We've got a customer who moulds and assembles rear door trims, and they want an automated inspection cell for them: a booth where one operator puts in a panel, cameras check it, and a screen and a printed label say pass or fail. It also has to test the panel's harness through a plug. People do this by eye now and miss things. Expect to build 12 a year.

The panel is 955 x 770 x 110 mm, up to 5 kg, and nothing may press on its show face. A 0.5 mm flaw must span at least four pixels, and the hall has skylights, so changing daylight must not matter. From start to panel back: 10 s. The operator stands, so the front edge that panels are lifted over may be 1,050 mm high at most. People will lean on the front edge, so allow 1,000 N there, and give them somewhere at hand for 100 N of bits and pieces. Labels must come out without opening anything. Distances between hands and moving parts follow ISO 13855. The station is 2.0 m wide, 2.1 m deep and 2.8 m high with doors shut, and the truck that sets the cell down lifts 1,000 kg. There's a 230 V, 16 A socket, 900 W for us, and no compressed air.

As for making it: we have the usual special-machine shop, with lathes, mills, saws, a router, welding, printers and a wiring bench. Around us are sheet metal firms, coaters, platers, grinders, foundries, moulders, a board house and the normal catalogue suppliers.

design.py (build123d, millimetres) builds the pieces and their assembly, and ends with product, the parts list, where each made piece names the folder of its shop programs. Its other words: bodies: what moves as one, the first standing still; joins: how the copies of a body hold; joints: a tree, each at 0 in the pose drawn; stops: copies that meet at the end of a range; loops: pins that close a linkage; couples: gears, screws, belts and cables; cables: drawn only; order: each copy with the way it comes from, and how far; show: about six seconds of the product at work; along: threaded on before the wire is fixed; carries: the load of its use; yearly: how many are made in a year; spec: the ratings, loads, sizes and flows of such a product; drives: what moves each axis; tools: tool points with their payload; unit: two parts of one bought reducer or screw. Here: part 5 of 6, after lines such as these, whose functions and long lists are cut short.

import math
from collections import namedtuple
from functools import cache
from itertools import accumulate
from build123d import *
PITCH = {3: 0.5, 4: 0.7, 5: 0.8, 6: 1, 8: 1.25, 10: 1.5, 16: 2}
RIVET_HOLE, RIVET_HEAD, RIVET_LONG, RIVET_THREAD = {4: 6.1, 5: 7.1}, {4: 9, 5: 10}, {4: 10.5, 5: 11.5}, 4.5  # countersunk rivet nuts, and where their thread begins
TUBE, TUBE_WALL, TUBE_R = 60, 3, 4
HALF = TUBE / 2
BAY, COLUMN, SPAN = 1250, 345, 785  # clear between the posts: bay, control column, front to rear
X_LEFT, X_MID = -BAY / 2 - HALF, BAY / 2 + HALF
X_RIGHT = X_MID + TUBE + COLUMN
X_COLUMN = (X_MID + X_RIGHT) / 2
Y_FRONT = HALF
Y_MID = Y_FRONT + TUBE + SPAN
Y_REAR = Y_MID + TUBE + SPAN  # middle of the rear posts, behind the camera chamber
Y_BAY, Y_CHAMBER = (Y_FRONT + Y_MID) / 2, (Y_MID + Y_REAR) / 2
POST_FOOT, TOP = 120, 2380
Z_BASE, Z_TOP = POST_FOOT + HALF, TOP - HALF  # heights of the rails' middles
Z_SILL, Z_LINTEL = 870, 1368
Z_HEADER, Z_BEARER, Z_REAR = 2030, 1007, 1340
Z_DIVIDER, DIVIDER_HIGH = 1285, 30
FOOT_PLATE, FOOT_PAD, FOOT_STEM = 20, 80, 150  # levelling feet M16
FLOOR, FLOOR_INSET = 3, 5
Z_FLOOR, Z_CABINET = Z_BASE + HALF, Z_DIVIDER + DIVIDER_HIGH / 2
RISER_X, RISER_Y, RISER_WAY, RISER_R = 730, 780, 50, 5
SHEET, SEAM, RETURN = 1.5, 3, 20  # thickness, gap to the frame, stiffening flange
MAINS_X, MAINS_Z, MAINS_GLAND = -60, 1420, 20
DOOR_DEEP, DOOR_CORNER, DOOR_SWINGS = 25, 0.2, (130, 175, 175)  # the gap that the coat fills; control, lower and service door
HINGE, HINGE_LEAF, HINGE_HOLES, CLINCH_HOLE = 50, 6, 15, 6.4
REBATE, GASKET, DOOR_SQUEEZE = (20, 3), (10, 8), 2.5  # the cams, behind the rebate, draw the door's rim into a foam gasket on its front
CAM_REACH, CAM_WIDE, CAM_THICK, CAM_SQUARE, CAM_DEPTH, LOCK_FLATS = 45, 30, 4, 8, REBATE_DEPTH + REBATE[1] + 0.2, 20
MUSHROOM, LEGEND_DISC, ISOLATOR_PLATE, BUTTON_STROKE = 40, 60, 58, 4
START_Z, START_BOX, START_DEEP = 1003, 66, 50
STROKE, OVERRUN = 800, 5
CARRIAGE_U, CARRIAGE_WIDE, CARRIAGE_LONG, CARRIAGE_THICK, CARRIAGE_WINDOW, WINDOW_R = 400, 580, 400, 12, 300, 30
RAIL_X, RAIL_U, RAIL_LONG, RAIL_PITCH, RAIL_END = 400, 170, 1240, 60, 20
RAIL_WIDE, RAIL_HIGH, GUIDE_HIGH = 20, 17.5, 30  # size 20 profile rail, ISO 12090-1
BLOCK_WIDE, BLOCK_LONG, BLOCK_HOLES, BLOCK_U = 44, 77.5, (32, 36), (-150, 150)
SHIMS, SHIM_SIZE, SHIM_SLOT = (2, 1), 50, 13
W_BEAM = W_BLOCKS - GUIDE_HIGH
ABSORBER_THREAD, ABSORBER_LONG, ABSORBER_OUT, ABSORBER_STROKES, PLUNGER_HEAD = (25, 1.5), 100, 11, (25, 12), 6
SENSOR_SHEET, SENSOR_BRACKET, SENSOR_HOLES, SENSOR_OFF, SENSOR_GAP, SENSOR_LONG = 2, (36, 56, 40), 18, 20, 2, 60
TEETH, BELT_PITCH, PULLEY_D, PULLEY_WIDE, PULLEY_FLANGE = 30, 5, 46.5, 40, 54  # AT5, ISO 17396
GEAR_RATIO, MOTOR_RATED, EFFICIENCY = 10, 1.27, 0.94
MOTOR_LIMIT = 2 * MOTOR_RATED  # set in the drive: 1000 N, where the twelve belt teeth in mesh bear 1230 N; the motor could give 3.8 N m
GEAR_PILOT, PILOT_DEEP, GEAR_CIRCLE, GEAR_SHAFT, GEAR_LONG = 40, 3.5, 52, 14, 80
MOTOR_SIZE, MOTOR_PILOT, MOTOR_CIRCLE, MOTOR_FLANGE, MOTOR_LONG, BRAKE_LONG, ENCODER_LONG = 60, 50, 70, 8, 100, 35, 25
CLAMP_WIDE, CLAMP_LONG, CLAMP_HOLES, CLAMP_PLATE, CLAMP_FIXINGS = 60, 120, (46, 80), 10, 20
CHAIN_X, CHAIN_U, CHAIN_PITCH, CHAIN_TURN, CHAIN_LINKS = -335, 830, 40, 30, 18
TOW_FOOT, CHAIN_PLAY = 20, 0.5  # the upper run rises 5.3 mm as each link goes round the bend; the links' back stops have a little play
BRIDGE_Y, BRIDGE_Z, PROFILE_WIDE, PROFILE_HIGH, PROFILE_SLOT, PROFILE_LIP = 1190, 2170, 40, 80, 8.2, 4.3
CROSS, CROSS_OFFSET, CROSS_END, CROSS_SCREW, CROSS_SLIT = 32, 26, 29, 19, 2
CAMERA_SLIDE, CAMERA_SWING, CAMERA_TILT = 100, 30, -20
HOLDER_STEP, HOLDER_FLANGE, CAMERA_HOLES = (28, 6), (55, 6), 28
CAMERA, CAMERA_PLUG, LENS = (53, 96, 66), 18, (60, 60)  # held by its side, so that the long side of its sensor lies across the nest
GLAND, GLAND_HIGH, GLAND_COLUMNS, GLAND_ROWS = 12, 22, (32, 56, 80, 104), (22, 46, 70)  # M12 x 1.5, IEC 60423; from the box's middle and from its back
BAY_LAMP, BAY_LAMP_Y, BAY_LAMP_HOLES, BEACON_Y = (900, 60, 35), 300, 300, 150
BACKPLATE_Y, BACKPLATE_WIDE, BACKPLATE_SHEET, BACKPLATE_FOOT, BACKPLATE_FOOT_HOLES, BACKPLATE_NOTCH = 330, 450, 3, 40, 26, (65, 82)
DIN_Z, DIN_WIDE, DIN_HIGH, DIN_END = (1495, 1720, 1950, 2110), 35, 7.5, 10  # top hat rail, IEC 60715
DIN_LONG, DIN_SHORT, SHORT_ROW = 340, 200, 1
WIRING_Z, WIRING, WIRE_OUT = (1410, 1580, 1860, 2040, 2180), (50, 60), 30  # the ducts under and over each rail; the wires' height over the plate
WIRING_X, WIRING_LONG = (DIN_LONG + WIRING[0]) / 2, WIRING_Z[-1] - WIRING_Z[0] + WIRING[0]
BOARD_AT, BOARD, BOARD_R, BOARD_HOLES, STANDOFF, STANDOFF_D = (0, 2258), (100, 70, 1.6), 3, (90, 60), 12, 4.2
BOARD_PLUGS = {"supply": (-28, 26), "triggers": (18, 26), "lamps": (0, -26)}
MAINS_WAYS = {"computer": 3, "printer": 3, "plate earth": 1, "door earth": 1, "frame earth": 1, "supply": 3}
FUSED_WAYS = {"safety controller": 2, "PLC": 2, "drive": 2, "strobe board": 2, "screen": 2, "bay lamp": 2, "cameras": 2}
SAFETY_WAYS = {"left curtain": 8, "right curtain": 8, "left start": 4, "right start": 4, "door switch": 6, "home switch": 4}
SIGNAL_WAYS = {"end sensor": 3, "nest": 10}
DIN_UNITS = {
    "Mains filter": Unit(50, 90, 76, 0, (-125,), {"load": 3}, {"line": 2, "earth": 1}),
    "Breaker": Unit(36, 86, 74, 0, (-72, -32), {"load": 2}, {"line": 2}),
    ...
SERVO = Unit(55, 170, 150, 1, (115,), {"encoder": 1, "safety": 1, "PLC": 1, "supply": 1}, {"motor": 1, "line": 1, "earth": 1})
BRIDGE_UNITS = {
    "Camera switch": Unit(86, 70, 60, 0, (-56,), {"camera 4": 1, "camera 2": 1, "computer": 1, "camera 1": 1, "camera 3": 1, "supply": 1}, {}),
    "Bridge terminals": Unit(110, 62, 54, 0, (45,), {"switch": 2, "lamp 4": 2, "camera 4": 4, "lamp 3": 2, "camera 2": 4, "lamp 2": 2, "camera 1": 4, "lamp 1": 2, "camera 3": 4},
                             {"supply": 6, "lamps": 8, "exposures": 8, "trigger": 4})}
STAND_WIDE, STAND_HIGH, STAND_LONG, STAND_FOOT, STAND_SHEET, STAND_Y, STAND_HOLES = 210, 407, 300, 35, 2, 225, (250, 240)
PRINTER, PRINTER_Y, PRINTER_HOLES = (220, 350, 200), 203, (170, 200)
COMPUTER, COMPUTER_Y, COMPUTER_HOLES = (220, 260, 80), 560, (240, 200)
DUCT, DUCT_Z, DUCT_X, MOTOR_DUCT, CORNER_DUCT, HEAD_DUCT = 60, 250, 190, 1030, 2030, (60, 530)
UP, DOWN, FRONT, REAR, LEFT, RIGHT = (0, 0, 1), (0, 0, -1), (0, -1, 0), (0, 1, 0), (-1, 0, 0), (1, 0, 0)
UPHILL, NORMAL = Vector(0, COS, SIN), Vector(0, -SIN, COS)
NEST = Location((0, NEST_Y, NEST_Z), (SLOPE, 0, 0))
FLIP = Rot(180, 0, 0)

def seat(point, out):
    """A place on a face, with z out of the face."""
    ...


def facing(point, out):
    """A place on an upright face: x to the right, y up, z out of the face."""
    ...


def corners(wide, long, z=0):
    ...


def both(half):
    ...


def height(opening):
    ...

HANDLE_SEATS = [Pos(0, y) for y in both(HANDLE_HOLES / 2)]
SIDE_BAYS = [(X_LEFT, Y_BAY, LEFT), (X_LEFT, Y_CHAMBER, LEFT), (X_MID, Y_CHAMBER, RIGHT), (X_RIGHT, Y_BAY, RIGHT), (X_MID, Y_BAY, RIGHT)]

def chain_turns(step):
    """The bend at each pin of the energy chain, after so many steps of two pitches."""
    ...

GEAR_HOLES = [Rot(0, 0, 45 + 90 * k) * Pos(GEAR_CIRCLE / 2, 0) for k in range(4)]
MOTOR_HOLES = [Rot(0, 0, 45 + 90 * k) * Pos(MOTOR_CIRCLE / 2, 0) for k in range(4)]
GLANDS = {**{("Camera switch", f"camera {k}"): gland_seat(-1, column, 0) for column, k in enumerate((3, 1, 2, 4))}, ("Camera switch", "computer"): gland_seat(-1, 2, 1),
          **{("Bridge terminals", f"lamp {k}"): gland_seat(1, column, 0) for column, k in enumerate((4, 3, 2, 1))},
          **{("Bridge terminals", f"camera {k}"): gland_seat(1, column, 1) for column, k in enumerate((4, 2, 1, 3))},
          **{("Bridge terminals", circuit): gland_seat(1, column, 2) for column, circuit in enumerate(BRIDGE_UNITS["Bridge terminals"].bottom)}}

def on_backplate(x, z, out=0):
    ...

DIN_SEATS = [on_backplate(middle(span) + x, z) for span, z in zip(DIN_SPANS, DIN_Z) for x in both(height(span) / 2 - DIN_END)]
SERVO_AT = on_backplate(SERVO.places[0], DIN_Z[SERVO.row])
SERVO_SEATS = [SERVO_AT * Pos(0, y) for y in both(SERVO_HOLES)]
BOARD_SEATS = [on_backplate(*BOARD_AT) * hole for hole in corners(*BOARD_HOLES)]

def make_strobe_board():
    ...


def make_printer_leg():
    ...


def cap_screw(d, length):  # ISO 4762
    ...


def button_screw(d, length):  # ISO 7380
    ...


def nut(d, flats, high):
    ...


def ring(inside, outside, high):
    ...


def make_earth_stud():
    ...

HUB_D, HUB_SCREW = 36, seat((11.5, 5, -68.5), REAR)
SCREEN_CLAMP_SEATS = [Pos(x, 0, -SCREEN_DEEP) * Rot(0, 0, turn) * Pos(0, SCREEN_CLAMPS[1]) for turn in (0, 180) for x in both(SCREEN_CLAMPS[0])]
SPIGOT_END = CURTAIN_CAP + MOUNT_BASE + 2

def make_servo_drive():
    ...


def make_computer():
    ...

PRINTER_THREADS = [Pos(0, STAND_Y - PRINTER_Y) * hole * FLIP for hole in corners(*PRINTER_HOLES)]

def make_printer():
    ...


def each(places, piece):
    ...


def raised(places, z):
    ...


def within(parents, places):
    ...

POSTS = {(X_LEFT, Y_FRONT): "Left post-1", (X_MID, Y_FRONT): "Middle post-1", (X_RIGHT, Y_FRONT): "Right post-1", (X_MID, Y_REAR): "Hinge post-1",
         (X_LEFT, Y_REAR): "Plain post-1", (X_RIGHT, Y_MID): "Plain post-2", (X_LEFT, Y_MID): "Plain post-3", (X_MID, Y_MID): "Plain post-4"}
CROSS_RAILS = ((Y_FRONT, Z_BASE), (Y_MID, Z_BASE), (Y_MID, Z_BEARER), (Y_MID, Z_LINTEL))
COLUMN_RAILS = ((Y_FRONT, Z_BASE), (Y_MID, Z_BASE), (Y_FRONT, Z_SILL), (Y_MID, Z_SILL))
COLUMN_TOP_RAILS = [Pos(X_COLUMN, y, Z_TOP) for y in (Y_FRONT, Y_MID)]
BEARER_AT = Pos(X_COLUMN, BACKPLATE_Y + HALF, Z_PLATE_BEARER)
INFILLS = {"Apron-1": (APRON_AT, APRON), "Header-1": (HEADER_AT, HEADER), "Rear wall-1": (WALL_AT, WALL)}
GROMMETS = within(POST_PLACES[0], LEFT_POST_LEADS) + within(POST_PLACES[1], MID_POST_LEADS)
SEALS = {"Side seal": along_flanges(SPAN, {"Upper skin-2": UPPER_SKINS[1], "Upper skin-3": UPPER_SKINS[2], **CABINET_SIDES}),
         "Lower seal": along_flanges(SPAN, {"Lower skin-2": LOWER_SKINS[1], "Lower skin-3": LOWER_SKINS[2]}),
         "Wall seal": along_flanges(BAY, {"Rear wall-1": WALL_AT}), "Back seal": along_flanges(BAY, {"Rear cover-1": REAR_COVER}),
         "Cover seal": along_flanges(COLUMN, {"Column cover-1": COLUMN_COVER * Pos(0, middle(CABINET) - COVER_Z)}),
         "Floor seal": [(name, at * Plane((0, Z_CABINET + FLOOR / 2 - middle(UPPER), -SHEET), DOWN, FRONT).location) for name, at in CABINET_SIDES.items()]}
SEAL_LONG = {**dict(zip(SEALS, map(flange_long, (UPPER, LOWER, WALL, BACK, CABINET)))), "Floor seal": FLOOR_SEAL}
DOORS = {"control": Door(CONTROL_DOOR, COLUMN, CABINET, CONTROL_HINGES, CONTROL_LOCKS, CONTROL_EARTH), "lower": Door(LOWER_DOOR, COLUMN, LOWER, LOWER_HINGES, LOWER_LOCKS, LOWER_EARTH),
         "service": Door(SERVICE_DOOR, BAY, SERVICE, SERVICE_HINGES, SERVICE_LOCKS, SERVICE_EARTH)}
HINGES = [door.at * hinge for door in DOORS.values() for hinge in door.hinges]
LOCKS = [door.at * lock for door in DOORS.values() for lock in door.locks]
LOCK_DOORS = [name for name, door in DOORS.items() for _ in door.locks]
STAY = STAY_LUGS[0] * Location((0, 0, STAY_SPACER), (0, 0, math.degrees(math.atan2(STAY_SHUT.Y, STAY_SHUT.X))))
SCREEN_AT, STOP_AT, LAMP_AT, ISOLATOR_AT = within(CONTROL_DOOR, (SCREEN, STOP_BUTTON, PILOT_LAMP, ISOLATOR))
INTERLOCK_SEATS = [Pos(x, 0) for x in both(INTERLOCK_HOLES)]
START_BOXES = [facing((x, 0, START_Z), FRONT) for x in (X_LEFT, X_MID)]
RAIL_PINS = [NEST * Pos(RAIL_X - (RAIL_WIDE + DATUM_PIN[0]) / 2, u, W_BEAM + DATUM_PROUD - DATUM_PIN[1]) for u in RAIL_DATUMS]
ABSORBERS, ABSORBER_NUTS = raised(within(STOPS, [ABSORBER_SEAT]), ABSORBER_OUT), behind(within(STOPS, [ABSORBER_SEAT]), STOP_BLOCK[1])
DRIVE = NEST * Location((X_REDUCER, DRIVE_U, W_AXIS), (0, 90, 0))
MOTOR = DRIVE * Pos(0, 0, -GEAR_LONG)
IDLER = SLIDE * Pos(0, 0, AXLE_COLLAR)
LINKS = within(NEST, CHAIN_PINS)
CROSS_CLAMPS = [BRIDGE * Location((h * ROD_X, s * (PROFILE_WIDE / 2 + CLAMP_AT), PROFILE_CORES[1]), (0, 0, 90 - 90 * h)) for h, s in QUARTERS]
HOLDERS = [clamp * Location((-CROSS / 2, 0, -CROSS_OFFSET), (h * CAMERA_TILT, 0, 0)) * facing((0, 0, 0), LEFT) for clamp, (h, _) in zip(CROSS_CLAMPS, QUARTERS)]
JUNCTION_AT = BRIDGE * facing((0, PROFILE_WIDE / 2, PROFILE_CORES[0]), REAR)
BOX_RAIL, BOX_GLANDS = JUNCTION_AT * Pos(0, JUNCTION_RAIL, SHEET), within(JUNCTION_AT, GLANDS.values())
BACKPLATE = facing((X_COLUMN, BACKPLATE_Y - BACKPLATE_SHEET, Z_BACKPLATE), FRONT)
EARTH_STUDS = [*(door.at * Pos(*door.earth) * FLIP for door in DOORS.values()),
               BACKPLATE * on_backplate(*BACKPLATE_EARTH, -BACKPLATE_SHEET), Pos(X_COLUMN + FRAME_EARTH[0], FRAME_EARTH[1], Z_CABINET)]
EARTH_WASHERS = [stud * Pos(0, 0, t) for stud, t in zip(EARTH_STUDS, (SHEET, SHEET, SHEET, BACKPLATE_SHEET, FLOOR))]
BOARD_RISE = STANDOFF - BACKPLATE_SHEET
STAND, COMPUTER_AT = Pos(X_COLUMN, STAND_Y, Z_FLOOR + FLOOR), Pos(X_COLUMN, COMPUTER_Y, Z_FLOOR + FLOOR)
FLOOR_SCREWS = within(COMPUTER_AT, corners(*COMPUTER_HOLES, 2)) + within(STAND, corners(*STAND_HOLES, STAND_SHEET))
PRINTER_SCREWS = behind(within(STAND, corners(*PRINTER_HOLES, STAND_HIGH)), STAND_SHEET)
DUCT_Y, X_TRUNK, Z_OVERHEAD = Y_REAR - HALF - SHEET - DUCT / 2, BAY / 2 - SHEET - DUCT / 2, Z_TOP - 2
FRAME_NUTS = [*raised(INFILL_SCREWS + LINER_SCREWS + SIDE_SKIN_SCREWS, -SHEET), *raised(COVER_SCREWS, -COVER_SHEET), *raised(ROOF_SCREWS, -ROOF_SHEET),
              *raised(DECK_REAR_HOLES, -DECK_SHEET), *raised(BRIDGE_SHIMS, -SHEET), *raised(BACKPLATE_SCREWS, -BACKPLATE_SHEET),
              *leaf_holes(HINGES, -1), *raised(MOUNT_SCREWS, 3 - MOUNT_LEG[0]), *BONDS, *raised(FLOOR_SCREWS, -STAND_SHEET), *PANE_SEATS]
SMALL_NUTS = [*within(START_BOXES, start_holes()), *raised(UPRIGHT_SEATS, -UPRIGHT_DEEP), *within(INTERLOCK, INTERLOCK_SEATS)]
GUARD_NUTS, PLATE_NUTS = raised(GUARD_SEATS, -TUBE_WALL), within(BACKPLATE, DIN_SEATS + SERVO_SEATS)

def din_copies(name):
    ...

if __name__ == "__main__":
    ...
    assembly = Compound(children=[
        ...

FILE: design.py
        *each(raised(within(BACKPLATE, DIN_SEATS), 1), button_screw(5, 12)),  # Top hat screw
        *din_copies("Main breaker"),  # Main breaker
        *din_copies("Breaker"),  # Breaker
        *din_copies("Mains filter"),  # Mains filter
        *din_copies("Power supply"),  # Power supply
        *din_copies("Contactor"),  # Contactor
        *din_copies("Safety controller"),  # Safety controller
        *din_copies("PLC"),  # PLC
        *din_copies("Mains terminals"),  # Mains terminals
        *din_copies("Fuse terminals"),  # Fuse terminals
        *din_copies("Safety terminals"),  # Safety terminals
        *din_copies("Signal terminals"),  # Signal terminals
        BACKPLATE * SERVO_AT * make_servo_drive(),  # Servo drive-1
        *each(raised(within(BACKPLATE, SERVO_SEATS), 3), cap_screw(5, 16)),  # Servo screw
        *each(raised(within(BACKPLATE, BOARD_SEATS), -BACKPLATE_SHEET), ring(3, STANDOFF_D, STANDOFF)),  # Standoff
        BACKPLATE * on_backplate(*BOARD_AT, BOARD_RISE) * make_strobe_board(),  # Strobe board-1
        *each(raised(within(BACKPLATE, BOARD_SEATS), BOARD_RISE + BOARD[2]), cap_screw(3, 6)),  # Board screw
        *each(EARTH_STUDS, make_earth_stud()),  # Earth stud
        *each(EARTH_WASHERS, ring(6.4, 11, 0.7)),  # Toothed washer
        *each(raised(EARTH_WASHERS, 0.7), nut(6, 10, 5.2)),  # Earth nut
        COMPUTER_AT * make_computer(),  # Computer-1
        *each([STAND, STAND * Rot(0, 0, 180)], make_printer_leg()),  # Printer leg
        Pos(X_COLUMN, PRINTER_Y, Z_FLOOR + FLOOR + STAND_HIGH) * make_printer(),  # Label printer-1
        *each(PRINTER_SCREWS, button_screw(5, 10)),  # Printer screw
        *each(FLOOR_SCREWS, button_screw(5, 12)),  # Floor screw
    ])


# ================================================================ the product
GREY, MATT_BLACK, WHITE = "#c4c5c1 paint", "#141516 paint", "#dfe6e0 paint"
BLACK, YELLOW, RED, DEVICE = "black plastic", "#e8b400 paint", "#c4202a plastic", "#9a9fa3 plastic"
S235, S355, DC01, ALUMINIUM, FREE_STEEL = "mild steel S235", "structural steel S355", "steel DC01", "aluminium 6061-T6", "free-cutting steel 11SMnPb30"


def made(material, finish, *names, **more):
    return {name: {"folder": name.lower().replace(" ", "_"), "material": material, "finish": finish, **more} for name in names}


def bought(what, finish, material, grams, *threads, **more):
    return {"bought": what, "finish": finish, "material": material, "grams": grams, **({"threads": [*threads]} if threads else {}), **more}


def thread(d, place, depth, male=False, pitch=None):
    """A thread from a place on a face, down its -z."""
    return {"male": male, "d": d, "pitch": pitch or PITCH[d], "from": [*place.position], "to": [*(place * Pos(0, 0, -depth)).position]}


def threads(d, places, depth):
    return [thread(d, place, depth) for place in places]


def copies(name, last, first=1):
    return [f"{name}-{k}" for k in range(first, last + 1)]


def point(place, x=0, y=0, z=0):
    return [round(v, 3) for v in (place * Pos(x, y, z)).position]


def out_of(place):
    return tuple(round(v, 5) + 0 for v in place.z_axis.direction)


STANDARD = {
    "ISO7380 M4x8": ("Cover screw",), "ISO7380 M8x12": ("Box screw",), "CLINCH M4": ("Cover nut",), "GLAND M12": ("Box gland",),
    "ISO7380 M5x8": ("Hatch screw", "Box rail screw"), "ISO7380 M5x10": ("Bay lamp screw", "Bracket screw", "Trough screw", "Printer screw", "Handle screw"), "ISO7380 M5x12": ("Top hat screw", "Floor screw"),
    "ISO7380 M5x16": ("Anchor screw",), "ISO7380 M5x20": ("Pane screw",), "ISO7380 M4x10": ("Actuator screw",), "ISO7380 M4x16": ("Vent screw",), "ISO7380 M4x25": ("Upright screw",), "ISO7380 M8x16": ("Cap screw", "Slot screw"),
    "ISO4762 M3x6": ("Board screw",), "ISO4762 M3x20": ("Ring screw",), "ISO4762 M4x12": ("Screen screw", "Sensor screw", "Camera screw", "Hub screw"), "ISO4762 M4x30": ("Interlock screw",),
    "ISO4762 M4x55": ("Start box screw",), "ISO4762 M5x10": ("Cam screw",), "ISO4762 M5x12": ("Block screw",), "ISO4762 M5x16": ("Rail screw", "Motor screw", "Guard screw", "Servo screw", "Mount screw"),
    "ISO4762 M5x20": ("Bridge screw", "Tow screw"), "ISO4762 M5x40": ("Belt screw",), "ISO4762 M6x12": ("Lamp screw",), "ISO4762 M6x16": ("Striker screw", "Belt block screw", "Carriage screw"),
    "ISO4762 M6x25": ("Tension block screw", "Runner screw"), "ISO4762 M6x30": ("Clamp screw",), "ISO4762 M6x45": ("Jack screw",), "ISO4762 M8x30": ("Slide screw",), "ISO4762 M8x50": ("Stop screw",),
    "ISO4762 M8x90": ("Drive screw",), "ISO4762 M10x45": ("Saddle screw",), "ISO4762 M10x65": ("Axle screw",),
    "INSERT M4x6": ("Holder insert",), "INSERT M8x8": ("Gland insert",), "ISO10642 M4x16": ("Holder screw",),
    "ISO10642 M5x12": ("Door leaf screw",), "ISO10642 M5x16": ("Post leaf screw",), "ISO10642 M5x20": ("Reducer screw",), "ISO10642 M6x25": ("Cheek screw",), "ISO10642 M8x20": ("Nest screw",),
    "ISO10642 M8x25": ("Profile screw",), "ISO10642 M8x30": ("Locator screw",), "ISO10511 M4": ("Vent nut",), "ISO7040 M5": ("Anchor nut",),
    "ISO4032 M3": ("Ring nut",), "ISO4032 M6": ("Earth nut",), "ISO4032 M16": ("Foot nut",), "ISO7089 M8": ("Washer",), "ISO7089 M10": ("Saddle washer",),
    "ISO2338 4x12": ("Locator dowel",), "ISO2338 6x12": ("Rail pin", "Block pin"), "ISO2338 6x24": ("Saddle dowel",), "ISO2338 6x32": ("Web dowel",), "ISO2338 8x24": ("Stop dowel", "Striker dowel"),
    "ISO2338 8x40": ("Drive dowel",), "CLINCH M5": ("Clinch nut", "Hatch nut", "Box rail nut"), "STANDOFF M3x12": ("Standoff",), "STUD M6x16": ("Earth stud",),
    "BEARING 6003": ("Bearing inner ring", "Bearing outer ring"), "BEARING 6805": ("Hub inner ring", "Hub outer ring")}
PANEL_SCREWS = {"Infill screw": 12, "Liner screw": 12, "Skin screw": 12, "Bond screw": 12, "Deck screw": 16, "Backplate screw": 16}  # their teeth cut the coat, and so earth each panel to the frame
RIVET_NUTS = {"Frame nut": 5, "Small frame nut": 4, "Guard nut": 5, "Plate nut": 5}
BLACK_SCREWS = ("Door leaf screw", "Post leaf screw", "Mount screw", "Ring screw", "Ring nut", "Start box screw", "Rail screw", "Trough screw", "Anchor screw")

SERVO_MOTOR, REDUCER = "AC servo motor 400 W 230 V 1.27 N m, 60 flange, with 24 V brake of 1.5 N m and multi-turn absolute safety encoder", "planetary gearbox size 60, 10:1, 27 N m, 1000 N radial, with clamping hub"
GUIDE, CHAIN, CURTAIN = "profile rail guide size 20, 1240 long, black chromed, with self-lubricating ball blocks", "energy chain 27 x 19, R77, with end brackets", "safety light curtain type 4, 14 mm, 24 V 5 W, sender or receiver"
HINGE_UNIT, LOCK_UNIT, TRIM = "surface hinge 50 x 50, 180 degrees", "quarter-turn lock with detent", "rear door trim panel"
STOP_UNIT, PILOT_UNIT, ISOLATOR_UNIT = "emergency stop button 22 mm, latching, key release", "pilot lamp 22 mm, white LED 24 V 0.5 W", "main isolator switch 2-pole 230 V 20 A, centre mounted, with detent"
START_UNIT, SCREEN_UNIT, LAMP_UNIT, BEACON_UNIT = "mushroom push button in a box, 24 V, spring return", "touch screen 12 inch 24 V 20 W", "diffuse LED bar 500 mm 24 V 14 W", "stack light 50 mm 24 V 2 W"
BARREL = thread(22, Pos(), 16, True, 1.5)
ABSORBER_UNITS = {end: f"hydraulic shock absorber M25 x 1.5, {stroke} stroke, {joules} J, spring return" for end, stroke, joules in zip(("Lower", "Upper"), ABSORBER_STROKES, (135, 65))}

PIECES = {
    **made(S235, GREY, "Left post", "Middle post", "Right post", "Hinge post", "Plain post", "Base side rail", "Waist side rail", "Top side rail", "Cross rail", "Header rail", "Sill", "Top cross rail", "Door head rail",
           "Rear rail", "Front bearer", "Stub", "Saddle", "Column rail", "Column top rail", "Divider", "Column floor", "Cabinet floor", "Shelf", "Cable riser", "Deck",
           "Plate bearer", "Deck lug", "Stay lug", "Control rebate", "Lower rebate", "Service rebate", "Column rebate", "Bay rebate"),
    **made(S235, GREY, "Deck stiffener", folder="stiffener"), **made(S235, MATT_BLACK, "Door stiffener", folder="stiffener"),
    **made(S235, GREY, "Foot plate", threads=[thread(16, Pos(0, 0, FOOT_PLATE), FOOT_PLATE)]),
    **made(DC01, GREY, "Apron", "Header", "Infill brim", "Upper skin", "Cabinet skin", "Lower skin", "Rear cover", "Column cover", "Roof", "Control door", "Lower door", "Printer leg", "Hatch"),
    **made(DC01, "#c3cdc4 paint", "Rear wall", inside=MATT_BLACK), **made(DC01, MATT_BLACK, "Wall brim"), **made(DC01, GREY, "Service door", inside=MATT_BLACK),
    **made(DC01, "#c3cdc4 paint", "Bay wall", folder="upper_skin"), **made(DC01, MATT_BLACK, "Side liner", folder="upper_skin"),
    **made(DC01, MATT_BLACK, "Rear liner", "Chain trough", "Sensor bracket"), **made(S355, MATT_BLACK, "Lamp bracket"), **made(S235, YELLOW, "Sill guard"),
    **made("galvanised steel DX51D", "zinc steel", "Backplate"), **made(S355, "zinc steel", "Lock cam", "Door stay"), **made(S235, "zinc steel", "Rod cap"),
    **made("steel C45", MATT_BLACK, "Left beam", "Right beam"), **made("steel C45", "blackened steel", "Idler slide", "Tension block", "Stop block", "Striker"), **made(FREE_STEEL, "blackened steel", "Idler axle", "Idler spacer"),
    **made("case-hardening steel 16MnCr5", "steel", "Round pin", "Diamond pin"), **made("stainless steel 303", "stainless steel", "Camera rod"),
    **made(ALUMINIUM, "aluminium", "Carriage", "Left runner", "Right runner", "Web", "Drive block", "Bearing cheek", "Idler", "Belt block",
           "Left end plate", "Right end plate", "Rod collar", "Cross clamp", "Camera holder"),
    **made(ALUMINIUM, WHITE, "Nest plate"), **made("aluminium 6063-T6", "aluminium", "Bridge profile"), **made("acetal (POM)", BLACK, "Short locator", "Tall locator"),
    **made("PA12", "#b4b1a6 plastic", "Lead holder"), **made(DC01, MATT_BLACK, "Junction box", "Junction cover"),
    **made("PC", "#dce6e8 plastic", "Curtain pane"), **made("PET", "white plastic", "Wall sign", "Door sign"), **made("acrylic", "#2b5596 plastic", "Identity plate"), **made("FR4", "green", "Strobe board"), **made(DC01, GREY, "Floor pan", "Partition"),
    **{name: {"bought": size, **({"finish": "blackened steel"} if name in BLACK_SCREWS else {})} for size, names in STANDARD.items() for name in names},
    **{name: bought(f"serrated flange button screw M5 x {long}, ISO 7380-2", "zinc steel", "steel", round(1.4 + 0.12 * long, 1), thread(5, Pos(), long, True)) for name, long in PANEL_SCREWS.items()},
    **{name: bought(f"countersunk rivet nut M{d}, knurled", "zinc steel", "steel", 0.4 * d, thread(d, Pos(0, 0, -RIVET_THREAD), RIVET_LONG[d] - RIVET_THREAD), set=True) for name, d in RIVET_NUTS.items()},
    **{name: bought(f"self-adhesive foam strip 15 x 4.5, {long:.0f} long", "black rubber", "EPDM foam", round(0.01 * long)) for name, long in SEAL_LONG.items()},
    **{f"{name.title()} gasket": bought(f"self-adhesive foam strip 10 x 8, laid round {door.span} x {height(door.opening):.0f}", "black rubber", "EPDM foam", round(0.024 * (door.span + height(door.opening))))
       for name, door in DOORS.items()},
    **{name: bought(f"slotted machinery shim {SHIM_SIZE} x {SHIM_SIZE} x {thick}", "stainless steel", "stainless steel 304", 16 * thick) for name, thick in zip(("Thick shim", "Thin shim"), SHIMS)},
    "Door handle": bought("bow handle 120, M5", "black paint", "aluminium", 38, *threads(5, [hole * FLIP for hole in HANDLE_SEATS], 12)),
    "Stay screw": bought("shoulder screw 6 x 8, M5", "blackened steel", "steel", 6, thread(5, Pos(), 9.5, True)), "Stay spacer": bought("nylon spacer 6.2 x 12 x 4.5", "white plastic", "PA6", 0.4),
    "Upper edge guard": bought("grommet strip for 3 mm sheet", "black rubber", "rubber", 2), "Lower edge guard": bought("grommet strip for 2 mm sheet", "black rubber", "rubber", 2),
    "Levelling foot": bought("levelling foot M16, 80 pad", "zinc steel", "steel", 480, thread(16, Pos(0, 0, FOOT_STEM), FOOT_STEM - 34, True)),
    "Small grommet": bought("grommet for a 9 hole", "black rubber", "rubber", 1), "Large grommet": bought("grommet for a 20 hole", "black rubber", "rubber", 2),
    "Slotted upright": bought("twin-slot shelving upright 760", "#aebfc4 paint", "steel", 600),
    **{name: bought(f"self-adhesive cable trunking 60 x 60, {long} long", "#3a3d3f plastic", "PVC", round(0.6 * long)) for name, long in (("Motor duct", MOTOR_DUCT), ("Corner duct", CORNER_DUCT), ("Head duct", height(HEAD_DUCT)))},
    "Filter fan": bought("filter fan 24 V 5 W", DEVICE, "ABS", 600), "Outlet filter": bought("outlet filter 125", DEVICE, "ABS", 200),
    "Mains plug": bought("keyed mains plug 230 V 16 A with earth, IEC 60309", "#1f5fb0 plastic", "PA6", 130),
    "Mains gland": bought("cable gland M20", DEVICE, "PA6", 10, thread(MAINS_GLAND, Pos(), 10, True, 1.5)), "Gland nut": bought("gland lock nut M20", DEVICE, "PA6", 2, thread(MAINS_GLAND, FLIP, 5, pitch=1.5)),
    "Bay lamp": bought("LED machine lamp 900 mm 24 V 20 W", "white plastic", "aluminium", 1100, *threads(5, [Pos(x, 0) for x in both(BAY_LAMP_HOLES)], 12)),
    "Beacon base": bought(BEACON_UNIT, BLACK, "PC", 80, BARREL), "Green beacon": bought(BEACON_UNIT, "#1c9a5a plastic", "PC", 40), "Red beacon": bought(BEACON_UNIT, RED, "PC", 40),
    "Post leaf": bought(HINGE_UNIT, BLACK, "PA6-GF30", 18), "Door leaf": bought(HINGE_UNIT, BLACK, "PA6-GF30", 12),
    "Lock housing": bought(LOCK_UNIT, "black paint", "zinc", 55, BARREL), "Lock spindle": bought(LOCK_UNIT, "black paint", "zinc", 26, thread(5, Pos(0, 0, 0.2 - CAM_DEPTH - CAM_THICK) * FLIP, 12)),
    "Panel nut": bought("panel nut M22 x 1.5", "zinc steel", "steel", 10, thread(22, FLIP, 5, pitch=1.5)),
    "Large washer": bought("large washer 5.3 x 15, ISO 7093", "zinc steel", "steel", 1.5), "Lock washer": bought("toothed lock washer 5.3, DIN 6798", "zinc steel", "steel", 0.3),
    "Axle washer": bought("hardened spacer washer 10.5 x 22 x 7", "blackened steel", "steel", 16), "Toothed washer": bought("toothed lock washer 6.4, DIN 6798", "zinc steel", "steel", 0.4),
    "Touch screen": bought(SCREEN_UNIT, "#9b9d9c paint", "aluminium", 2400, *threads(4, [place * FLIP for place in SCREEN_CLAMP_SEATS], 10)),
    "Screen glass": bought(SCREEN_UNIT, "#c3c4f2 plastic", "PC", 200), "Screen frame": bought(SCREEN_UNIT, BLACK, "PC", 15),
    "Screen clamp": bought("panel mounting clamp for a touch screen", "zinc steel", "steel", 20),
    "Stop base": bought(STOP_UNIT, "#e8c400 plastic", "PA6", 25, BARREL), "Stop head": bought(STOP_UNIT, RED, "PA6", 25), "Stop key": bought(STOP_UNIT, "chrome", "brass", 20),
    "Pilot lamp": bought(PILOT_UNIT, BLACK, "PA6", 15, BARREL), "Pilot lens": bought(PILOT_UNIT, "white plastic", "PC", 3),
    "Isolator base": bought(ISOLATOR_UNIT, BLACK, "PA6", 30, BARREL), "Isolator face": bought(ISOLATOR_UNIT, "#e8c400 plastic", "PA6", 8), "Isolator knob": bought(ISOLATOR_UNIT, RED, "PA6", 20),
    **{name: bought(f"{what}, with ring nut for a 22 mm device", DEVICE, "PA6 V0", 50, thread(22, FLIP, 15.5, pitch=1.5))
       for name, what in (("Stop contacts", "two break contacts 24 V"), ("Pilot holder", "LED holder 24 V"), ("Isolator contacts", "shrouded contacts 2-pole 230 V 20 A"))},
    "Interlock switch": bought("coded safety door switch 24 V", "#e8c400 plastic", "PBT-GF30", 60),
    "Interlock actuator": bought("coded actuator for a safety door switch", "#e8c400 plastic", "PBT-GF30", 40, *threads(4, INTERLOCK_SEATS, 12)),
    "Curtain bar": bought(CURTAIN, YELLOW, "aluminium", 1500), "Curtain window": bought(CURTAIN, "#3a1c14 plastic", "acrylic", 45),
    "Curtain cap": bought(CURTAIN, BLACK, "PC", 30, thread(12, Pos(0, 0, SPIGOT_END), 10, pitch=1)), "Curtain plug": bought("M12 plug, 8-pole, keyed", "#f0713a plastic", "TPU", 20, thread(12, Pos(), 8, True, 1)),
    "Curtain mount": bought("swivel clip for a light curtain", BLACK, "PA6-GF30", 30),
    "Start box": bought(START_UNIT, "#3b4048 plastic", "PC", 130), "Start button": bought(START_UNIT, "#12987a plastic", "PC", 20),
    "Guide rail": bought(GUIDE, "blackened steel", "steel", 2740), "Guide block": bought(GUIDE, "steel", "steel", 300, *threads(5, corners(*BLOCK_HOLES), 6)),
    **{f"{end} absorber": bought(unit, "blackened steel", "steel", 270, thread(ABSORBER_THREAD[0], Pos(), ABSORBER_LONG, True, ABSORBER_THREAD[1])) for end, unit in ABSORBER_UNITS.items()},
    **{f"{end} plunger": bought(unit, "steel", "steel", 25) for end, unit in ABSORBER_UNITS.items()},
    "Absorber nut": bought("lock nut M25 x 1.5", "blackened steel", "steel", 18, thread(ABSORBER_THREAD[0], FLIP, 8, pitch=ABSORBER_THREAD[1])),
    "Home switch": bought("inductive safety switch M12, 24 V, 4 mm", "chrome", "brass", 25, thread(12, Pos(), SENSOR_LONG - 10, True, 1)),
    "End sensor": bought("inductive switch M12, 24 V, 4 mm", "chrome", "brass", 25, thread(12, Pos(), SENSOR_LONG - 10, True, 1)), "Sensor nut": bought("sensor nut M12 x 1", "chrome", "brass", 4, thread(12, FLIP, 4, pitch=1)),
    "Reducer housing": bought(REDUCER, "black paint", "steel", 650, *threads(5, GEAR_HOLES, 9.5), *threads(5, [Pos(0, 0, -GEAR_LONG) * FLIP * hole for hole in MOTOR_HOLES], 12)),
    "Reducer output": bought(REDUCER, "steel", "steel", 250), "Reducer input": bought(REDUCER, "steel", "steel", 120, thread(4, HUB_SCREW * Pos(0, 0, -5.75), 12)),
    "Motor stator": bought(SERVO_MOTOR, "black paint", "aluminium", 850), "Motor rotor": bought(SERVO_MOTOR, "steel", "steel", 400),
    "Motor brake": bought(SERVO_MOTOR, "#33363a paint", "steel", 400), "Motor encoder": bought(SERVO_MOTOR, RED, "PA6", 90),
    "Shaft key": bought("parallel key DIN 6885 5 x 5 x 25", "steel", "steel", 5), "Drive pulley": bought("timing pulley AT5, 30 teeth, for a 32 belt, with two 25 hubs, bore 14 with keyway", "steel", "steel", 520),
    "Timing belt": bought("timing belt 32 AT5, steel cord, open length 2310", "#202224 plastic", "TPU", 250), "Clamp plate": bought("belt clamp plate AT5 32", "aluminium", "aluminium", 185, *threads(5, corners(*CLAMP_HOLES), CLAMP_PLATE)),
    "Chain anchor": bought(CHAIN, BLACK, "PA6", 16), "Chain link": bought(CHAIN, BLACK, "PA6", 13), "Chain driver": bought(CHAIN, BLACK, "PA6", 16),
    "Part sensor": bought("flat laser distance switch 24 V, 30 to 100 mm, with a taught window", DEVICE, "PBT-GF30", 20), "Nest box": bought("multipole sensor box 24 V, keyed plug", BLACK, "PA6", 50),
    "Lead gland": bought("cable gland M8 with a bend guard", BLACK, "PA6", 6, thread(8, Pos(), 6, True)), "Test plug": bought("keyed plug for the trim panel's harness", BLACK, "PA6", 6),
    "Trim panel": bought(TRIM, "#9c998e plastic", "PP", 2900, prop=True), "Trim roll": bought(TRIM, "#33353c plastic", "PP", 450, prop=True), "Trim cup": bought(TRIM, BLACK, "PP", 20, prop=True),
    "Trim plug": bought(TRIM, "white plastic", "PA6", 5, prop=True),
    "Slot nut": bought("slot nut M8 for an 8 mm slot", "zinc steel", "steel", 10, thread(8, Pos(0, 0, -PROFILE_LIP), 6.9)),
    "Camera": bought("industrial camera 29 megapixels, gigabit Ethernet, trigger input and exposure output, 7 W", "#8c1626 paint", "aluminium", 370, *threads(4, within(FLIP, corners(CAMERA_HOLES, CAMERA_HOLES)), 8),
                     thread(42, seat((0, -CAMERA[1] / 2, CAMERA[2] / 2), FRONT), 8, pitch=1)),
    "Lens": bought("tilt lens 35 mm, M42", "black paint", "aluminium", 350, thread(42, Pos(), 5, True, 1)),
    "Lamp bar": bought(LAMP_UNIT, "black paint", "aluminium", 650, thread(6, seat((0, 0, 0), RIGHT), 12)), "Lamp diffuser": bought(LAMP_UNIT, "white plastic", "acrylic", 90),
    "Camera switch": bought("gigabit PoE switch, 5 ports, 24 V, with a rail clip", "#2c3034 paint", "aluminium", 380),
    "Bridge terminals": bought("terminal blocks 24 V, 26 ways, with a feed comb and a rail clip", DEVICE, "PA6 V0", 154),
    "Box gland nut": bought("gland lock nut M12", DEVICE, "PA6", 1, thread(GLAND, FLIP, 5, pitch=1.5)),
    **{name: bought(f"top hat rail 35 x 7.5, {long} long", "zinc steel", "steel", round(long / 3)) for name, long in (("Top hat rail", DIN_LONG), ("Short top hat rail", DIN_SHORT), ("Box rail", DIN_SHORT))},
    **{name: bought(f"self-adhesive slotted wiring duct 50 x 60, {long} long", DEVICE, "PVC", round(0.45 * long)) for name, long in (("Level duct", DIN_LONG), ("Side duct", WIRING_LONG))},
    "Main breaker": bought("residual current circuit breaker 2-pole 230 V 16 A 30 mA, type F, with a rail clip", "white plastic", "PA6 V0", 240),
    "Breaker": bought("circuit breaker 2-pole 230 V 10 A, with a rail clip", "white plastic", "PA6 V0", 230), "Mains filter": bought("mains filter 230 V 16 A, with a rail clip", "zinc steel", "steel", 400),
    "Power supply": bought("power supply 230 V to 24 V 10 A, with a rail clip", "aluminium", "aluminium", 1000), "Contactor": bought("contactor 230 V 12 A, 24 V coil, with a rail clip", "#4b5055 plastic", "PA6 V0", 330),
    "Safety controller": bought("safety controller 24 V, with a rail clip", "#e8c400 plastic", "PA6 V0", 300), "PLC": bought("PLC 24 V, with a rail clip", "#4f5d68 plastic", "PC V0", 450),
    "Mains terminals": bought(f"terminal blocks 230 V 24 A, {sum(MAINS_WAYS.values())} ways with earth terminals and a cover, with a rail clip", DEVICE, "PA6 V0", 130),
    "Fuse terminals": bought(f"fuse terminals 24 V, {len(FUSED_WAYS)} fused ways and their returns, with feed combs and a rail clip", "#4b5055 plastic", "PA6 V0", 200),
    **{f"{name} terminals": bought(f"terminal blocks 24 V, {sum(ways.values())} ways, with a rail clip", finish, "PA6 V0", 7 * sum(ways.values()))
       for name, ways, finish in (("Safety", SAFETY_WAYS, "#e8c400 plastic"), ("Signal", SIGNAL_WAYS, DEVICE))},
    "Servo drive": bought("servo drive 230 V 400 W, 8.5 A peak, with safe torque off, safe stop 1, safely limited speed, safe position, braking resistor and safe brake output", "#2c3034 plastic", "PC V0", 1100),
    "Computer": bought("fanless industrial computer 230 V 60 W", "#2c3034 paint", "aluminium", 4200),
    "Label printer": bought("label printer 230 V 50 W, loaded from the front", "#17181a plastic", "ABS", 6000, *threads(5, PRINTER_THREADS, 12)),
}

# ---------------------------------------------------------------- what moves as one
DOOR_SHEETS = ("Control door-1", "Lower door-1", "Service door-1")
DOOR_FITTINGS = (["Touch screen-1", "Screen glass-1", "Screen frame-1", *copies("Screen clamp", 4), *copies("Screen screw", 4), "Stop base-1", "Pilot lamp-1", "Pilot lens-1", "Isolator base-1", "Isolator face-1",
                  "Stop contacts-1", "Pilot holder-1", "Isolator contacts-1", "Door sign-1", "Stay lug-1", "Stay spacer-1", "Stay screw-1"], [],
                 ["Interlock actuator-1", *copies("Actuator screw", 2), *copies("Door stiffener", 2), "Door handle-1", *copies("Handle screw", 2)])
DOOR_LOCKS = {door: [k for k, its in enumerate(LOCK_DOORS, 1) if its == door] for door in DOORS}
PLUNGERS = [*copies("Lower plunger", 2), *copies("Upper plunger", 2)]
BODIES = {
    "frame": ["Left post-1"],
    "nest": ["Carriage-1", *copies("Carriage screw", 8), *copies("Web", 2), *copies("Web dowel", 4), *copies("Runner screw", 6), "Left runner-1", "Right runner-1", *copies("Guide block", 4), *copies("Block screw", 16),
             *copies("Block pin", 4), *copies("Striker", 2), *copies("Striker dowel", 2), *copies("Striker screw", 4), "Belt block-1", *copies("Belt block screw", 2), "Clamp plate-1", *copies("Belt screw", 4),
             *copies("Tow screw", 2), "Chain driver-1", "Round pin-1", "Diamond pin-1", "Nest plate-1", *copies("Nest screw", 4), *copies("Short locator", 3), *copies("Tall locator", 3), *copies("Locator screw", 6),
             *copies("Locator dowel", 6), *copies("Part sensor", 3), "Nest box-1", *copies("Sensor screw", 8), "Lead holder-1", *copies("Holder insert", 2), *copies("Holder screw", 2),
             "Gland insert-1", "Lead gland-1", "Test plug-1", "Identity plate-1", "Trim panel-1", "Trim roll-1", "Trim cup-1", "Trim plug-1"],
    "pulley": ["Drive pulley-1", "Reducer output-1", "Shaft key-1", *copies("Hub inner ring", 2)],
    "rotor": ["Motor rotor-1", "Reducer input-1", "Hub screw-1"],
    "idler": ["Idler-1", *copies("Bearing outer ring", 2)],
    **{f"link {k}": [f"Chain link-{k}"] for k in range(1, CHAIN_LINKS + 1)},
    **{f"clamp {k}": [f"Cross clamp-{k}", *copies("Clamp screw", 2 * k, 2 * k - 1)] for k in range(1, 5)},
    **{f"camera {k}": [f"Camera holder-{k}", f"Camera-{k}", f"Lens-{k}", *copies("Camera screw", 4 * k, 4 * k - 3), f"Rod cap-{k + 4}", f"Cap screw-{k + 4}"] for k in range(1, 5)},
    **{f"{door} door": [DOOR_SHEETS[k - 1], *copies("Door leaf", 2 * k, 2 * k - 1), *copies("Clinch nut", 4 * k, 4 * k - 3), *copies("Door leaf screw", 4 * k, 4 * k - 3),
                        *(f"{name}-{n}" for n in DOOR_LOCKS[door] for name in ("Lock housing", "Panel nut")), f"Earth stud-{k}", f"Toothed washer-{k}", f"Earth nut-{k}", *DOOR_FITTINGS[k - 1]] for k, door in enumerate(DOORS, 1)},
    **{f"lock {k}": [f"Lock spindle-{k}", f"Lock cam-{k}", f"Large washer-{k}", f"Lock washer-{k}", f"Cam screw-{k}"] for k in range(1, len(LOCKS) + 1)},
    **{f"plunger {k}": [name] for k, name in enumerate(PLUNGERS, 1)}, "stay": ["Door stay-1"],
    "left start": ["Start button-1"], "right start": ["Start button-2"], "stop button": ["Stop head-1", "Stop key-1"], "isolator": ["Isolator knob-1"],
}


# ---------------------------------------------------------------- joins: the frame is MIG welded
def welds(rail_name, *ends):
    return [[rail_name, POSTS[end], "weld"] for end in ends]


ACROSS_BAY = {**{f"Cross rail-{k}": y for k, (y, _) in enumerate(CROSS_RAILS, 1)}, "Header rail-1": Y_FRONT, "Sill-1": Y_FRONT, "Top cross rail-1": Y_FRONT, "Top cross rail-2": Y_MID, "Door head rail-1": Y_REAR, "Rear rail-1": Y_REAR, "Rear rail-2": Y_REAR}
ACROSS_COLUMN = {**{f"Column rail-{k}": y for k, (y, _) in enumerate(COLUMN_RAILS, 1)}, "Column top rail-1": Y_FRONT, "Column top rail-2": Y_MID, "Divider-1": Y_FRONT, "Divider-2": Y_MID}
SPOT_WELDED = dict(zip(INFILLS, (copies("Infill brim", 2), copies("Infill brim", 4, 3), copies("Wall brim", 2))))  # a spot every 60 mm, before the coat
WELDED_ON = {"Front bearer-1": ("Waist side rail-1", "Waist side rail-5"), "Plate bearer-1": ("Top side rail-4", "Top side rail-5"), "Rear rail-2": ("Stub-1", "Stub-2"),
             "Saddle-1": ("Front bearer-1",), "Saddle-2": ("Front bearer-1",), "Cross rail-3": ("Saddle-3", "Saddle-4"), "Saddle-5": ("Stub-1",), "Saddle-6": ("Stub-2",),
             "Column floor-1": copies("Column rail", 2), "Shelf-1": copies("Column rail", 4, 3), "Cabinet floor-1": copies("Divider", 2), "Cable riser-1": ("Shelf-1", "Cabinet floor-1"),
             "Floor pan-1": copies("Cross rail", 2), "Floor pan-2": ("Cross rail-2", "Rear rail-1"), "Partition-1": ("Base side rail-5", "Waist side rail-5"),
             "Deck lug-1": ("Waist side rail-1",), "Deck lug-2": ("Waist side rail-5",), "Deck-1": ("Deck stiffener-1",), "Service door-1": copies("Door stiffener", 2),
             "Middle post-1": ("Control rebate-1", "Lower rebate-1"), "Right post-1": ("Control rebate-2", "Lower rebate-2"), "Hinge post-1": ("Service rebate-1",), "Plain post-1": ("Service rebate-2",),
             "Column rebate-1": ("Divider-1", "Stay lug-2"), "Column rebate-2": ("Column top rail-1",), "Column rebate-3": ("Column rail-1",), "Column rebate-4": ("Column rail-3",),
             "Bay rebate-1": ("Rear rail-2",), "Bay rebate-2": ("Door head rail-1",), "Control door-1": ("Stay lug-1",)}
# middle and size of each piece that takes rivet nuts
ALONG_BAY, ALONG_SIDE, ALONG_COLUMN = (BAY, TUBE, TUBE), (TUBE, SPAN, TUBE), (COLUMN, TUBE, TUBE)
WALLS = {**{name: ((x, y, TOP / 2), (TUBE, TUBE, TOP)) for (x, y), name in POSTS.items()},
         **{f"{level} side rail-{k}": ((x, y, z), ALONG_SIDE) for level, z in (("Base", Z_BASE), ("Waist", Z_SILL), ("Top", Z_TOP)) for k, (x, y, _) in enumerate(SIDE_BAYS, 1)},
         **{name: ((0, y, z), ALONG_BAY) for (name, y), z in zip(ACROSS_BAY.items(), (*(z for _, z in CROSS_RAILS), Z_HEADER, Z_SILL, Z_TOP, Z_TOP, Z_TOP, Z_BASE, Z_REAR))},
         **{f"Column rail-{k}": ((X_COLUMN, y, z), ALONG_COLUMN) for k, (y, z) in enumerate(COLUMN_RAILS, 1)},
         **{f"Column top rail-{k}": (place.position, ALONG_COLUMN) for k, place in enumerate(COLUMN_TOP_RAILS, 1)},
         **{name: ((X_COLUMN, Y_BAY, z + FLOOR / 2), (COLUMN, SPAN, FLOOR)) for name, z in (("Column floor-1", Z_FLOOR), ("Cabinet floor-1", Z_CABINET))},
         "Divider-2": ((X_COLUMN, Y_MID, Z_DIVIDER), (COLUMN, TUBE, DIVIDER_HIGH)), "Plate bearer-1": (BEARER_AT.position, ALONG_COLUMN)}


def wall_at(place):
    within_wall = (place * Pos(0, 0, -1)).position
    return next(name for name, (centre, size) in WALLS.items() if all(abs(p - c) < s / 2 for p, c, s in zip(within_wall, centre, size)))


DIN_COPIES = [(f"{name}-{k}", unit.row) for name, unit in DIN_UNITS.items() for k in range(1, len(unit.places) + 1)]
DIN_ROWS = ("Top hat rail-1", "Short top hat rail-1", "Top hat rail-2", "Top hat rail-3")
DOWELS = {"Saddle dowel": copies("Saddle", 2), "Rail pin": len(RAIL_PINS) * ["Right beam-1"], "Stop dowel": 4 * ["Left beam-1"] + 4 * ["Right beam-1"], "Drive dowel": 2 * ["Drive block-1"],
          "Block pin": 4 * ["Right runner-1"], "Striker dowel": ("Left runner-1", "Right runner-1"), "Web dowel": 2 * ["Web-1"] + 2 * ["Web-2"], "Locator dowel": 6 * ["Nest plate-1"]}
# The screws of carriage, nest, guides and drive go in with thread locker; it is not listed as glue
JOINS = [
    *(weld for level in ("Base", "Waist", "Top") for k, (x, y, _) in enumerate(SIDE_BAYS, 1) for weld in welds(f"{level} side rail-{k}", *((x, y + dy) for dy in both(SPAN / 2 + HALF)))),
    *(weld for name, y in ACROSS_BAY.items() for weld in welds(name, (X_LEFT, y), (X_MID, y))),
    *(weld for name, y in ACROSS_COLUMN.items() for weld in welds(name, (X_MID, y), (X_RIGHT, y))),
    *([name, other, "weld"] for name, others in (*WELDED_ON.items(), *SPOT_WELDED.items()) for other in others),
    *([plate, post_name, "weld"] for plate, post_name in zip(copies("Foot plate", 6), POSTS.values())),
    *([name, "Left post-1" if k < 2 else "Middle post-1", "press"] for k, name in enumerate(copies("Small grommet", len(GROMMETS)))), ["Large grommet-1", "Left post-1", "press"],  # their lips spring out behind the wall
    *([name, DOOR_SHEETS[k // 4], "press"] for k, name in enumerate(copies("Clinch nut", 12))),
    *([name, "Backplate-1", "press"] for name in copies("Standoff", 4)), *([name, "Deck-1", "press"] for name in copies("Hatch nut", 4)),
    *([name, "Junction box-1", "press"] for name in (*copies("Box rail nut", 2), *copies("Cover nut", 4))), *([f"{name}-1", "Box rail-1", "clamp"] for name in BRIDGE_UNITS),
    *([f"{name}-{k}", seated_in, "press"] for name, pieces in DOWELS.items() for k, seated_in in enumerate(pieces, 1)),
    *([stud, sheet, "press"] for stud, sheet in zip(copies("Earth stud", 5), (*DOOR_SHEETS, "Backplate-1", "Cabinet floor-1"))),
    *([f"{name}-{k}", wall_at(place), "stake"] for name, places in (("Frame nut", FRAME_NUTS), ("Small frame nut", SMALL_NUTS)) for k, place in enumerate(places, 1)),
    *([name, "Sill guard-1", "stake"] for name in copies("Guard nut", len(GUARD_NUTS))), *([name, "Backplate-1", "stake"] for name in copies("Plate nut", len(PLATE_NUTS))),
    ["Upper edge guard-1", "Cabinet floor-1", "press"], ["Lower edge guard-1", "Shelf-1", "press"],
    *([name, DIN_ROWS[row], "clamp"] for name, row in DIN_COPIES), *([name, "Backplate-1", "glue"] for name in (*copies("Level duct", len(WIRING_Z)), *copies("Side duct", 2))),

    *([f"{name}-{k}", sheet, "glue"] for name, strips in SEALS.items() for k, (sheet, _) in enumerate(strips, 1)),
    *([f"{door.title()} gasket-1", bar, "glue"] for door in DOORS for bar in copies(f"{door.title()} rebate", 2)),
    *([f"Curtain mount-{mount}", f"Curtain cap-{cap}", "clamp"] for mount, cap in ((1, 1), (2, 3), (3, 2), (4, 4))),
    ["Wall sign-1", "Rear wall-1", "glue"], ["Door sign-1", "Control door-1", "glue"], ["Identity plate-1", "Nest plate-1", "glue"],
    ["Motor duct-1", "Rear liner-1", "glue"], ["Corner duct-1", "Rear liner-1", "glue"], ["Corner duct-1", "Side liner-2", "glue"], ["Head duct-1", "Door head rail-1", "glue"],
    *([f"Lamp diffuser-{k}", f"Lamp bar-{k}", "glue"] for k in range(1, 5)),  # sealed in by the lamp's maker
    ["Round pin-1", "Carriage-1", "press"], ["Diamond pin-1", "Carriage-1", "press"], *([name, "Idler-1", "press"] for name in copies("Bearing outer ring", 2)),
    ["Reducer input-1", "Motor rotor-1", "clamp"], ["Shaft key-1", "Reducer output-1", "press"], *([name, "Drive pulley-1", "press"] for name in copies("Hub inner ring", 2)),
    *([name, "Lead holder-1", "press"] for name in (*copies("Holder insert", 2), "Gland insert-1")),  # pressed in hot
    ["Test plug-1", "Nest plate-1", "rests"], *(["Trim panel-1", name, "rests"] for name in ("Nest plate-1", *copies("Short locator", 3), "Tall locator-1")),
]

# ---------------------------------------------------------------- joints
TRAVEL_A_TURN = TEETH * BELT_PITCH
RATED, PEAK = (round(torque * GEAR_RATIO * EFFICIENCY * 2000 * math.pi / TRAVEL_A_TURN) for torque in (MOTOR_RATED, MOTOR_LIMIT))
# The jack screw sets 1000 N in each run of the belt, as much as the drive can pull. The pulley's 6805 bearings then carry 2900 N at most, of 5900 N static rating.
SPEED, SLOW_SPEED, SLOW_ZONE, CHAIN_STEP = 500, 100, 160, 2 * CHAIN_PITCH


def joint(name, kind, on, moves, at, axis, span=None, **more):
    return {"name": name, "type": kind, "on": on, "moves": moves, "at": at, "axis": [*axis], **({"range": span} if span else {}), **more}


JOINTS = [
    joint("shuttle", "slide", "frame", "nest", point(NEST, RAIL_X, CARRIAGE_U, W_BEAM + RAIL_HIGH / 2), UPHILL, [0, STROKE]),
    joint("pulley", "hinge", "frame", "pulley", point(DRIVE), RIGHT), joint("motor", "hinge", "frame", "rotor", point(MOTOR), RIGHT), joint("idler", "hinge", "frame", "idler", point(IDLER, z=PULLEY_WIDE / 2), RIGHT),
    # The energy chain bends one way only; the stops inside its links are left out
    *(joint(f"chain {k + 1}", "hinge", f"link {k}" if k else "frame", f"link {k + 1}", point(LINKS[k]), RIGHT, [-turn - CHAIN_PLAY, CHAIN_TURN - turn], limp=True) for k, turn in enumerate(chain_turns(0))),
    *(joint(f"mount {k}", "turn-slide", "frame", f"clamp {k}", point(clamp), UPHILL, {"slide": [*both(CAMERA_SLIDE)], "turn": [*both(CAMERA_SWING)]}, holds_by=[f"Cross clamp-{k}", f"Camera rod-{k}"]) for k, clamp in enumerate(CROSS_CLAMPS, 1)),
    # The clamp lets a camera turn all round; its cable allows about 30 degrees each way
    *(joint(f"tilt {k}", "hinge", f"clamp {k}", f"camera {k}", point(holder, z=-CROSS / 2), RIGHT, holds_by=[f"Cross clamp-{k}", f"Camera holder-{k}"]) for k, holder in enumerate(HOLDERS, 1)),
    *(joint(f"{door} door", "hinge", "frame", f"{door} door", point(HINGES[2 * k], z=HINGE_LEAF), DOWN, [0, DOOR_SWINGS[k]], after={f"lock {n}": 90 for n in DOOR_LOCKS[door]}) for k, door in enumerate(DOORS)),
    *(joint(f"lock {k}", "hinge", f"{door} door", f"lock {k}", point(LOCKS[k - 1]), -Vector(out_of(LOCKS[k - 1])), [0, 90], holds_by=[f"Lock housing-{k}", f"Lock spindle-{k}"]) for k, door in enumerate(LOCK_DOORS, 1)),
    joint("stay", "hinge", "control door", "stay", point(STAY), UP),
    *(joint(f"absorber {k + 1}", "slide", "frame", f"plunger {k + 1}", point(place), -Vector(out_of(place)), [0, ABSORBER_STROKES[k // 2]]) for k, place in enumerate(ABSORBERS)),
    *(joint(f"{side} start", "slide", "frame", f"{side} start", point(box, z=START_DEEP), REAR, [0, BUTTON_STROKE]) for side, box in zip(("left", "right"), START_BOXES)),
    joint("stop button", "slide", "control door", "stop button", point(STOP_AT, z=10), REAR, [0, BUTTON_STROKE]),
    joint("isolator", "hinge", "control door", "isolator", point(ISOLATOR_AT), FRONT, [0, 90], holds_by=["Isolator base-1", "Isolator knob-1"]),
]


# ---------------------------------------------------------------- cables
BEND, BUNDLE, LAYER = 3.5, 11, 9  # bend radius in diameters; pitch of the cables in a bundle, and of their five layers in a wiring duct
POWER, SIGNAL, DATA, EARTH, ORANGE = "#222326 rubber", "#85898c rubber", "#2c8a58 rubber", "#9db82a rubber", "#e8742a rubber"
Y_PLATE = BACKPLATE_Y - BACKPLATE_SHEET
Y_LOOM, Z_LANE = 225, 1345  # before the ducts, and through the notches under them
Y_TRUNK, Z_TRUNK, Z_UNDER = DUCT_Y, Z_FLOOR + 35, Z_SILL - 80  # along the rails


def cable(d, finish, *route):
    """Straight runs with a bend at each corner. A name says which body carries the points after it; a place is passed along its y."""
    body, stops, through = "frame", [], []
    for item in route:
        if isinstance(item, str):
            body = item
        else:
            stops.append((body, item.position, item.y_axis.direction) if isinstance(item, Location) else (body, Vector(item), None))
    ways = [(b[1] - a[1]).normalized() for a, b in zip(stops, stops[1:])]
    for (body, at, fixed), before, after in zip(stops, [ways[0], *ways], [*ways, ways[-1]]):
        reach = BEND * d * math.tan(math.radians(before.get_angle(after)) / 2)
        passes = [(at, fixed or after)] if fixed or reach < 0.5 else [(at - before * reach, before), (at + after * reach, after)]
        through += [[body, [round(v, 2) for v in p], [round(v, 4) for v in way]] for p, way in passes]
    return {"d": d, "finish": finish, "through": through}


def on_plate(x, z, out):
    return Vector(X_COLUMN + x, Y_PLATE - out, z)


End = namedtuple("End", "lead duct")  # the first points of a wire, and the level duct that it then lies in


def way_middle(unit, circuit, side):
    """The middle of the ways that a circuit has in a unit; side: 1 in its top, -1 in its bottom."""
    ways = unit.top if side > 0 else unit.bottom
    before = sum([*ways.values()][:[*ways].index(circuit)])
    return unit.wide * ((before + ways[circuit] / 2) / sum(ways.values()) - 0.5)


def terminal(copy, circuit, side, shift=0):
    name, k = copy.rsplit("-", 1)
    unit = DIN_UNITS.get(name, SERVO)
    x = unit.places[int(k) - 1] + way_middle(unit, circuit, side)
    return End([on_plate(x + shift, DIN_Z[unit.row] + side * unit.high / 2, WIRE_OUT)], unit.row + (side > 0))


def board_plug(name):
    x, z = (a + b for a, b in zip(BOARD_AT, BOARD_PLUGS[name]))
    return End([on_plate(x, z, BOARD_RISE + BOARD[2] + out) for out in (12, 37)], len(WIRING_Z) - 1)


def bundled(slot, *points):
    """The points of a bundle's middle, shifted to one of its slots."""
    i, j = slot % 4, slot // 4
    return [Vector(p) + Vector(i - 1.5, j - 1.5, (i + j) % 4 - 1.5) * BUNDLE for p in points]


def ducted(end, slot, side=0):
    """From a terminal into its level duct; with a side, on along that into the left or the right one."""
    x, _, z = bundled(slot, on_plate(side * WIRING_X, WIRING_Z[end.duct], 0))[0]
    y = Y_PLATE - WIRE_OUT + (slot // 4 - 2) * LAYER
    return [*end.lead, Vector(end.lead[-1].X, y, z), *([Vector(x, y, z)] if side else [])]


def wire(d, finish, a, b, slot, side=0):
    return cable(d, finish, *ducted(a, slot, side), *ducted(b, slot, side)[::-1])


def straight_up(a, b):
    """Across the duct between two rows."""
    return cable(4, SIGNAL, *(facing(end.lead[0], FRONT) for end in (a, b)))


def from_above(route, end, slot, side=-1):
    """From the end of a route into the top of a side duct, and on to a terminal."""
    *home, (x, y, z) = ducted(end, slot, side)
    top = Vector(route[-1]).Z
    return [*route, (x, Y_LOOM, top), (x, y, top), (x, y, z), *home[::-1]]


def from_below(end, slot, side):
    return square_to(ducted(end, slot, side), (None, None, bundled(slot, (0, 0, Z_LANE))[0].Z))


def down_riser(end, slot, z, *onward, side=-1):
    """From a terminal down a side duct, through the backplate's notch, down the riser to the height z, and on through further corners."""
    return [*from_below(end, slot, side), *bundled(slot, (X_COLUMN + side * WIRING_X, RISER_Y, Z_LANE), (RISER_X, RISER_Y, Z_LANE), (RISER_X, RISER_Y, z), *onward)]


def square_to(route, *goals):
    """Goes on from the route's end by legs along the axes; None keeps a coordinate."""
    for goal in goals:
        route = [*route, Vector(*(old if new is None else new for old, new in zip(Vector(route[-1]), goal)))]
    return route


def into(place, reach):
    return [(place * Pos(0, 0, reach)).position, place.position]


CONTROL_STUD, LOWER_STUD, SERVICE_STUD, PLATE_STUD, FRAME_STUD = ((stud * Pos(0, 0, 16)).position for stud in EARTH_STUDS)
STOP_WIRE, LAMP_WIRE, ISOLATOR_WIRE = ((place * Pos(0, 0, -SHEET - 52)).position for place in (STOP_AT, LAMP_AT, ISOLATOR_AT))
POWER_SOCKET = MOTOR * seat((MOTOR_SIZE / 2 + 16, 0, -75), RIGHT)
ENCODER_SOCKET = MOTOR * seat((MOTOR_SIZE / 2 + 12, 0, -MOTOR_LONG - BRAKE_LONG - 12), RIGHT)
Y_COMPUTER, Y_PRINTER, Z_PRINTER = COMPUTER_Y + COMPUTER[1] / 2, PRINTER_Y + PRINTER[1] / 2, Z_FLOOR + STAND_HIGH + 60
ALONG_BASE = ((X_TRUNK, RISER_Y, Z_TRUNK), (X_TRUNK, Y_TRUNK, Z_TRUNK))
UP_THE_CORNER = (*ALONG_BASE, (X_TRUNK, Y_TRUNK, Z_OVERHEAD))


def to_motor(d, finish, end, slot, side, socket_place):
    route = down_riser(end, slot, Z_TRUNK, *ALONG_BASE, (DUCT_X, Y_TRUNK, Z_TRUNK), (DUCT_X, Y_TRUNK, DUCT_Z + MOTOR_DUCT + 40), (DUCT_X, Y_TRUNK - 80, DUCT_Z + MOTOR_DUCT + 40), side=side)
    below, socket_point = into(socket_place, 90)
    return cable(d, finish, *square_to(route, (None, None, below.Z)), below, socket_point)


def box_way(name, circuit, side, off=0, out=WIRE_OUT):
    """A circuit's ways on a unit in the junction box, or a point so far off them."""
    unit = BRIDGE_UNITS[name]
    return (BOX_RAIL * Pos(unit.places[0] + way_middle(unit, circuit, side), side * (unit.high / 2 + off), out)).position


def through_gland(name, circuit, rise):
    """From above the junction box through a gland to a unit's top, or down its front and into its bottom."""
    gland, front = JUNCTION_AT * GLANDS[name, circuit], GLAND_ROWS[-1] - SHEET
    entry = into(gland * Pos(0, 0, -20), 20 + GLAND_HIGH + rise)
    if circuit in BRIDGE_UNITS[name].top:
        return [*entry, box_way(name, circuit, 1, 14), box_way(name, circuit, 1)]
    return [*entry, box_way(name, circuit, -1, -BRIDGE_UNITS[name].high, front), box_way(name, circuit, -1, 18, front), box_way(name, circuit, -1, 18), box_way(name, circuit, -1)]


def to_junction(route, name, circuit):
    onward = through_gland(name, circuit, 34)
    return [*square_to(route, (min(onward[0].X, HEAD_DUCT[0] / 2), None, None)), *onward]


def over_hinge(d, finish, start, k, end, slot, side):
    """Up the back of the control door to its hinge, along that in a loose bow that twists, and over to a side duct."""
    x, y, near, top = X_MID + HALF + REBATE[0] + 10 + 7 * (k % 2), 80 + 8 * k, 12 + 7 * (k // 2), Z_TOP - 50 - 8 * k
    return cable(d, finish, "control door", *square_to([start], (None, y, None), (None, None, 1900 + 8 * k), (x, near, 1950 + 8 * k), (None, None, 2040)),
                 "frame", *from_above([(x + 100, y, 2170 - 10 * k), (x, y, top - 45), (x, y, top)], end, slot, side))


def door_bond(door, stud, bond):
    """An earth wire from a door's stud, in a loose bow along the hinge, to its own screw on the post."""
    away, head = into(bond * Pos(0, 0, 2.75), 60)
    return cable(4, EARTH, f"{door} door", *square_to([stud], (None, away.Y, None), (None, None, stud.Z + 40)), "frame", away + (away - head) * 0.5 - Vector(0, 0, 60), away, head)
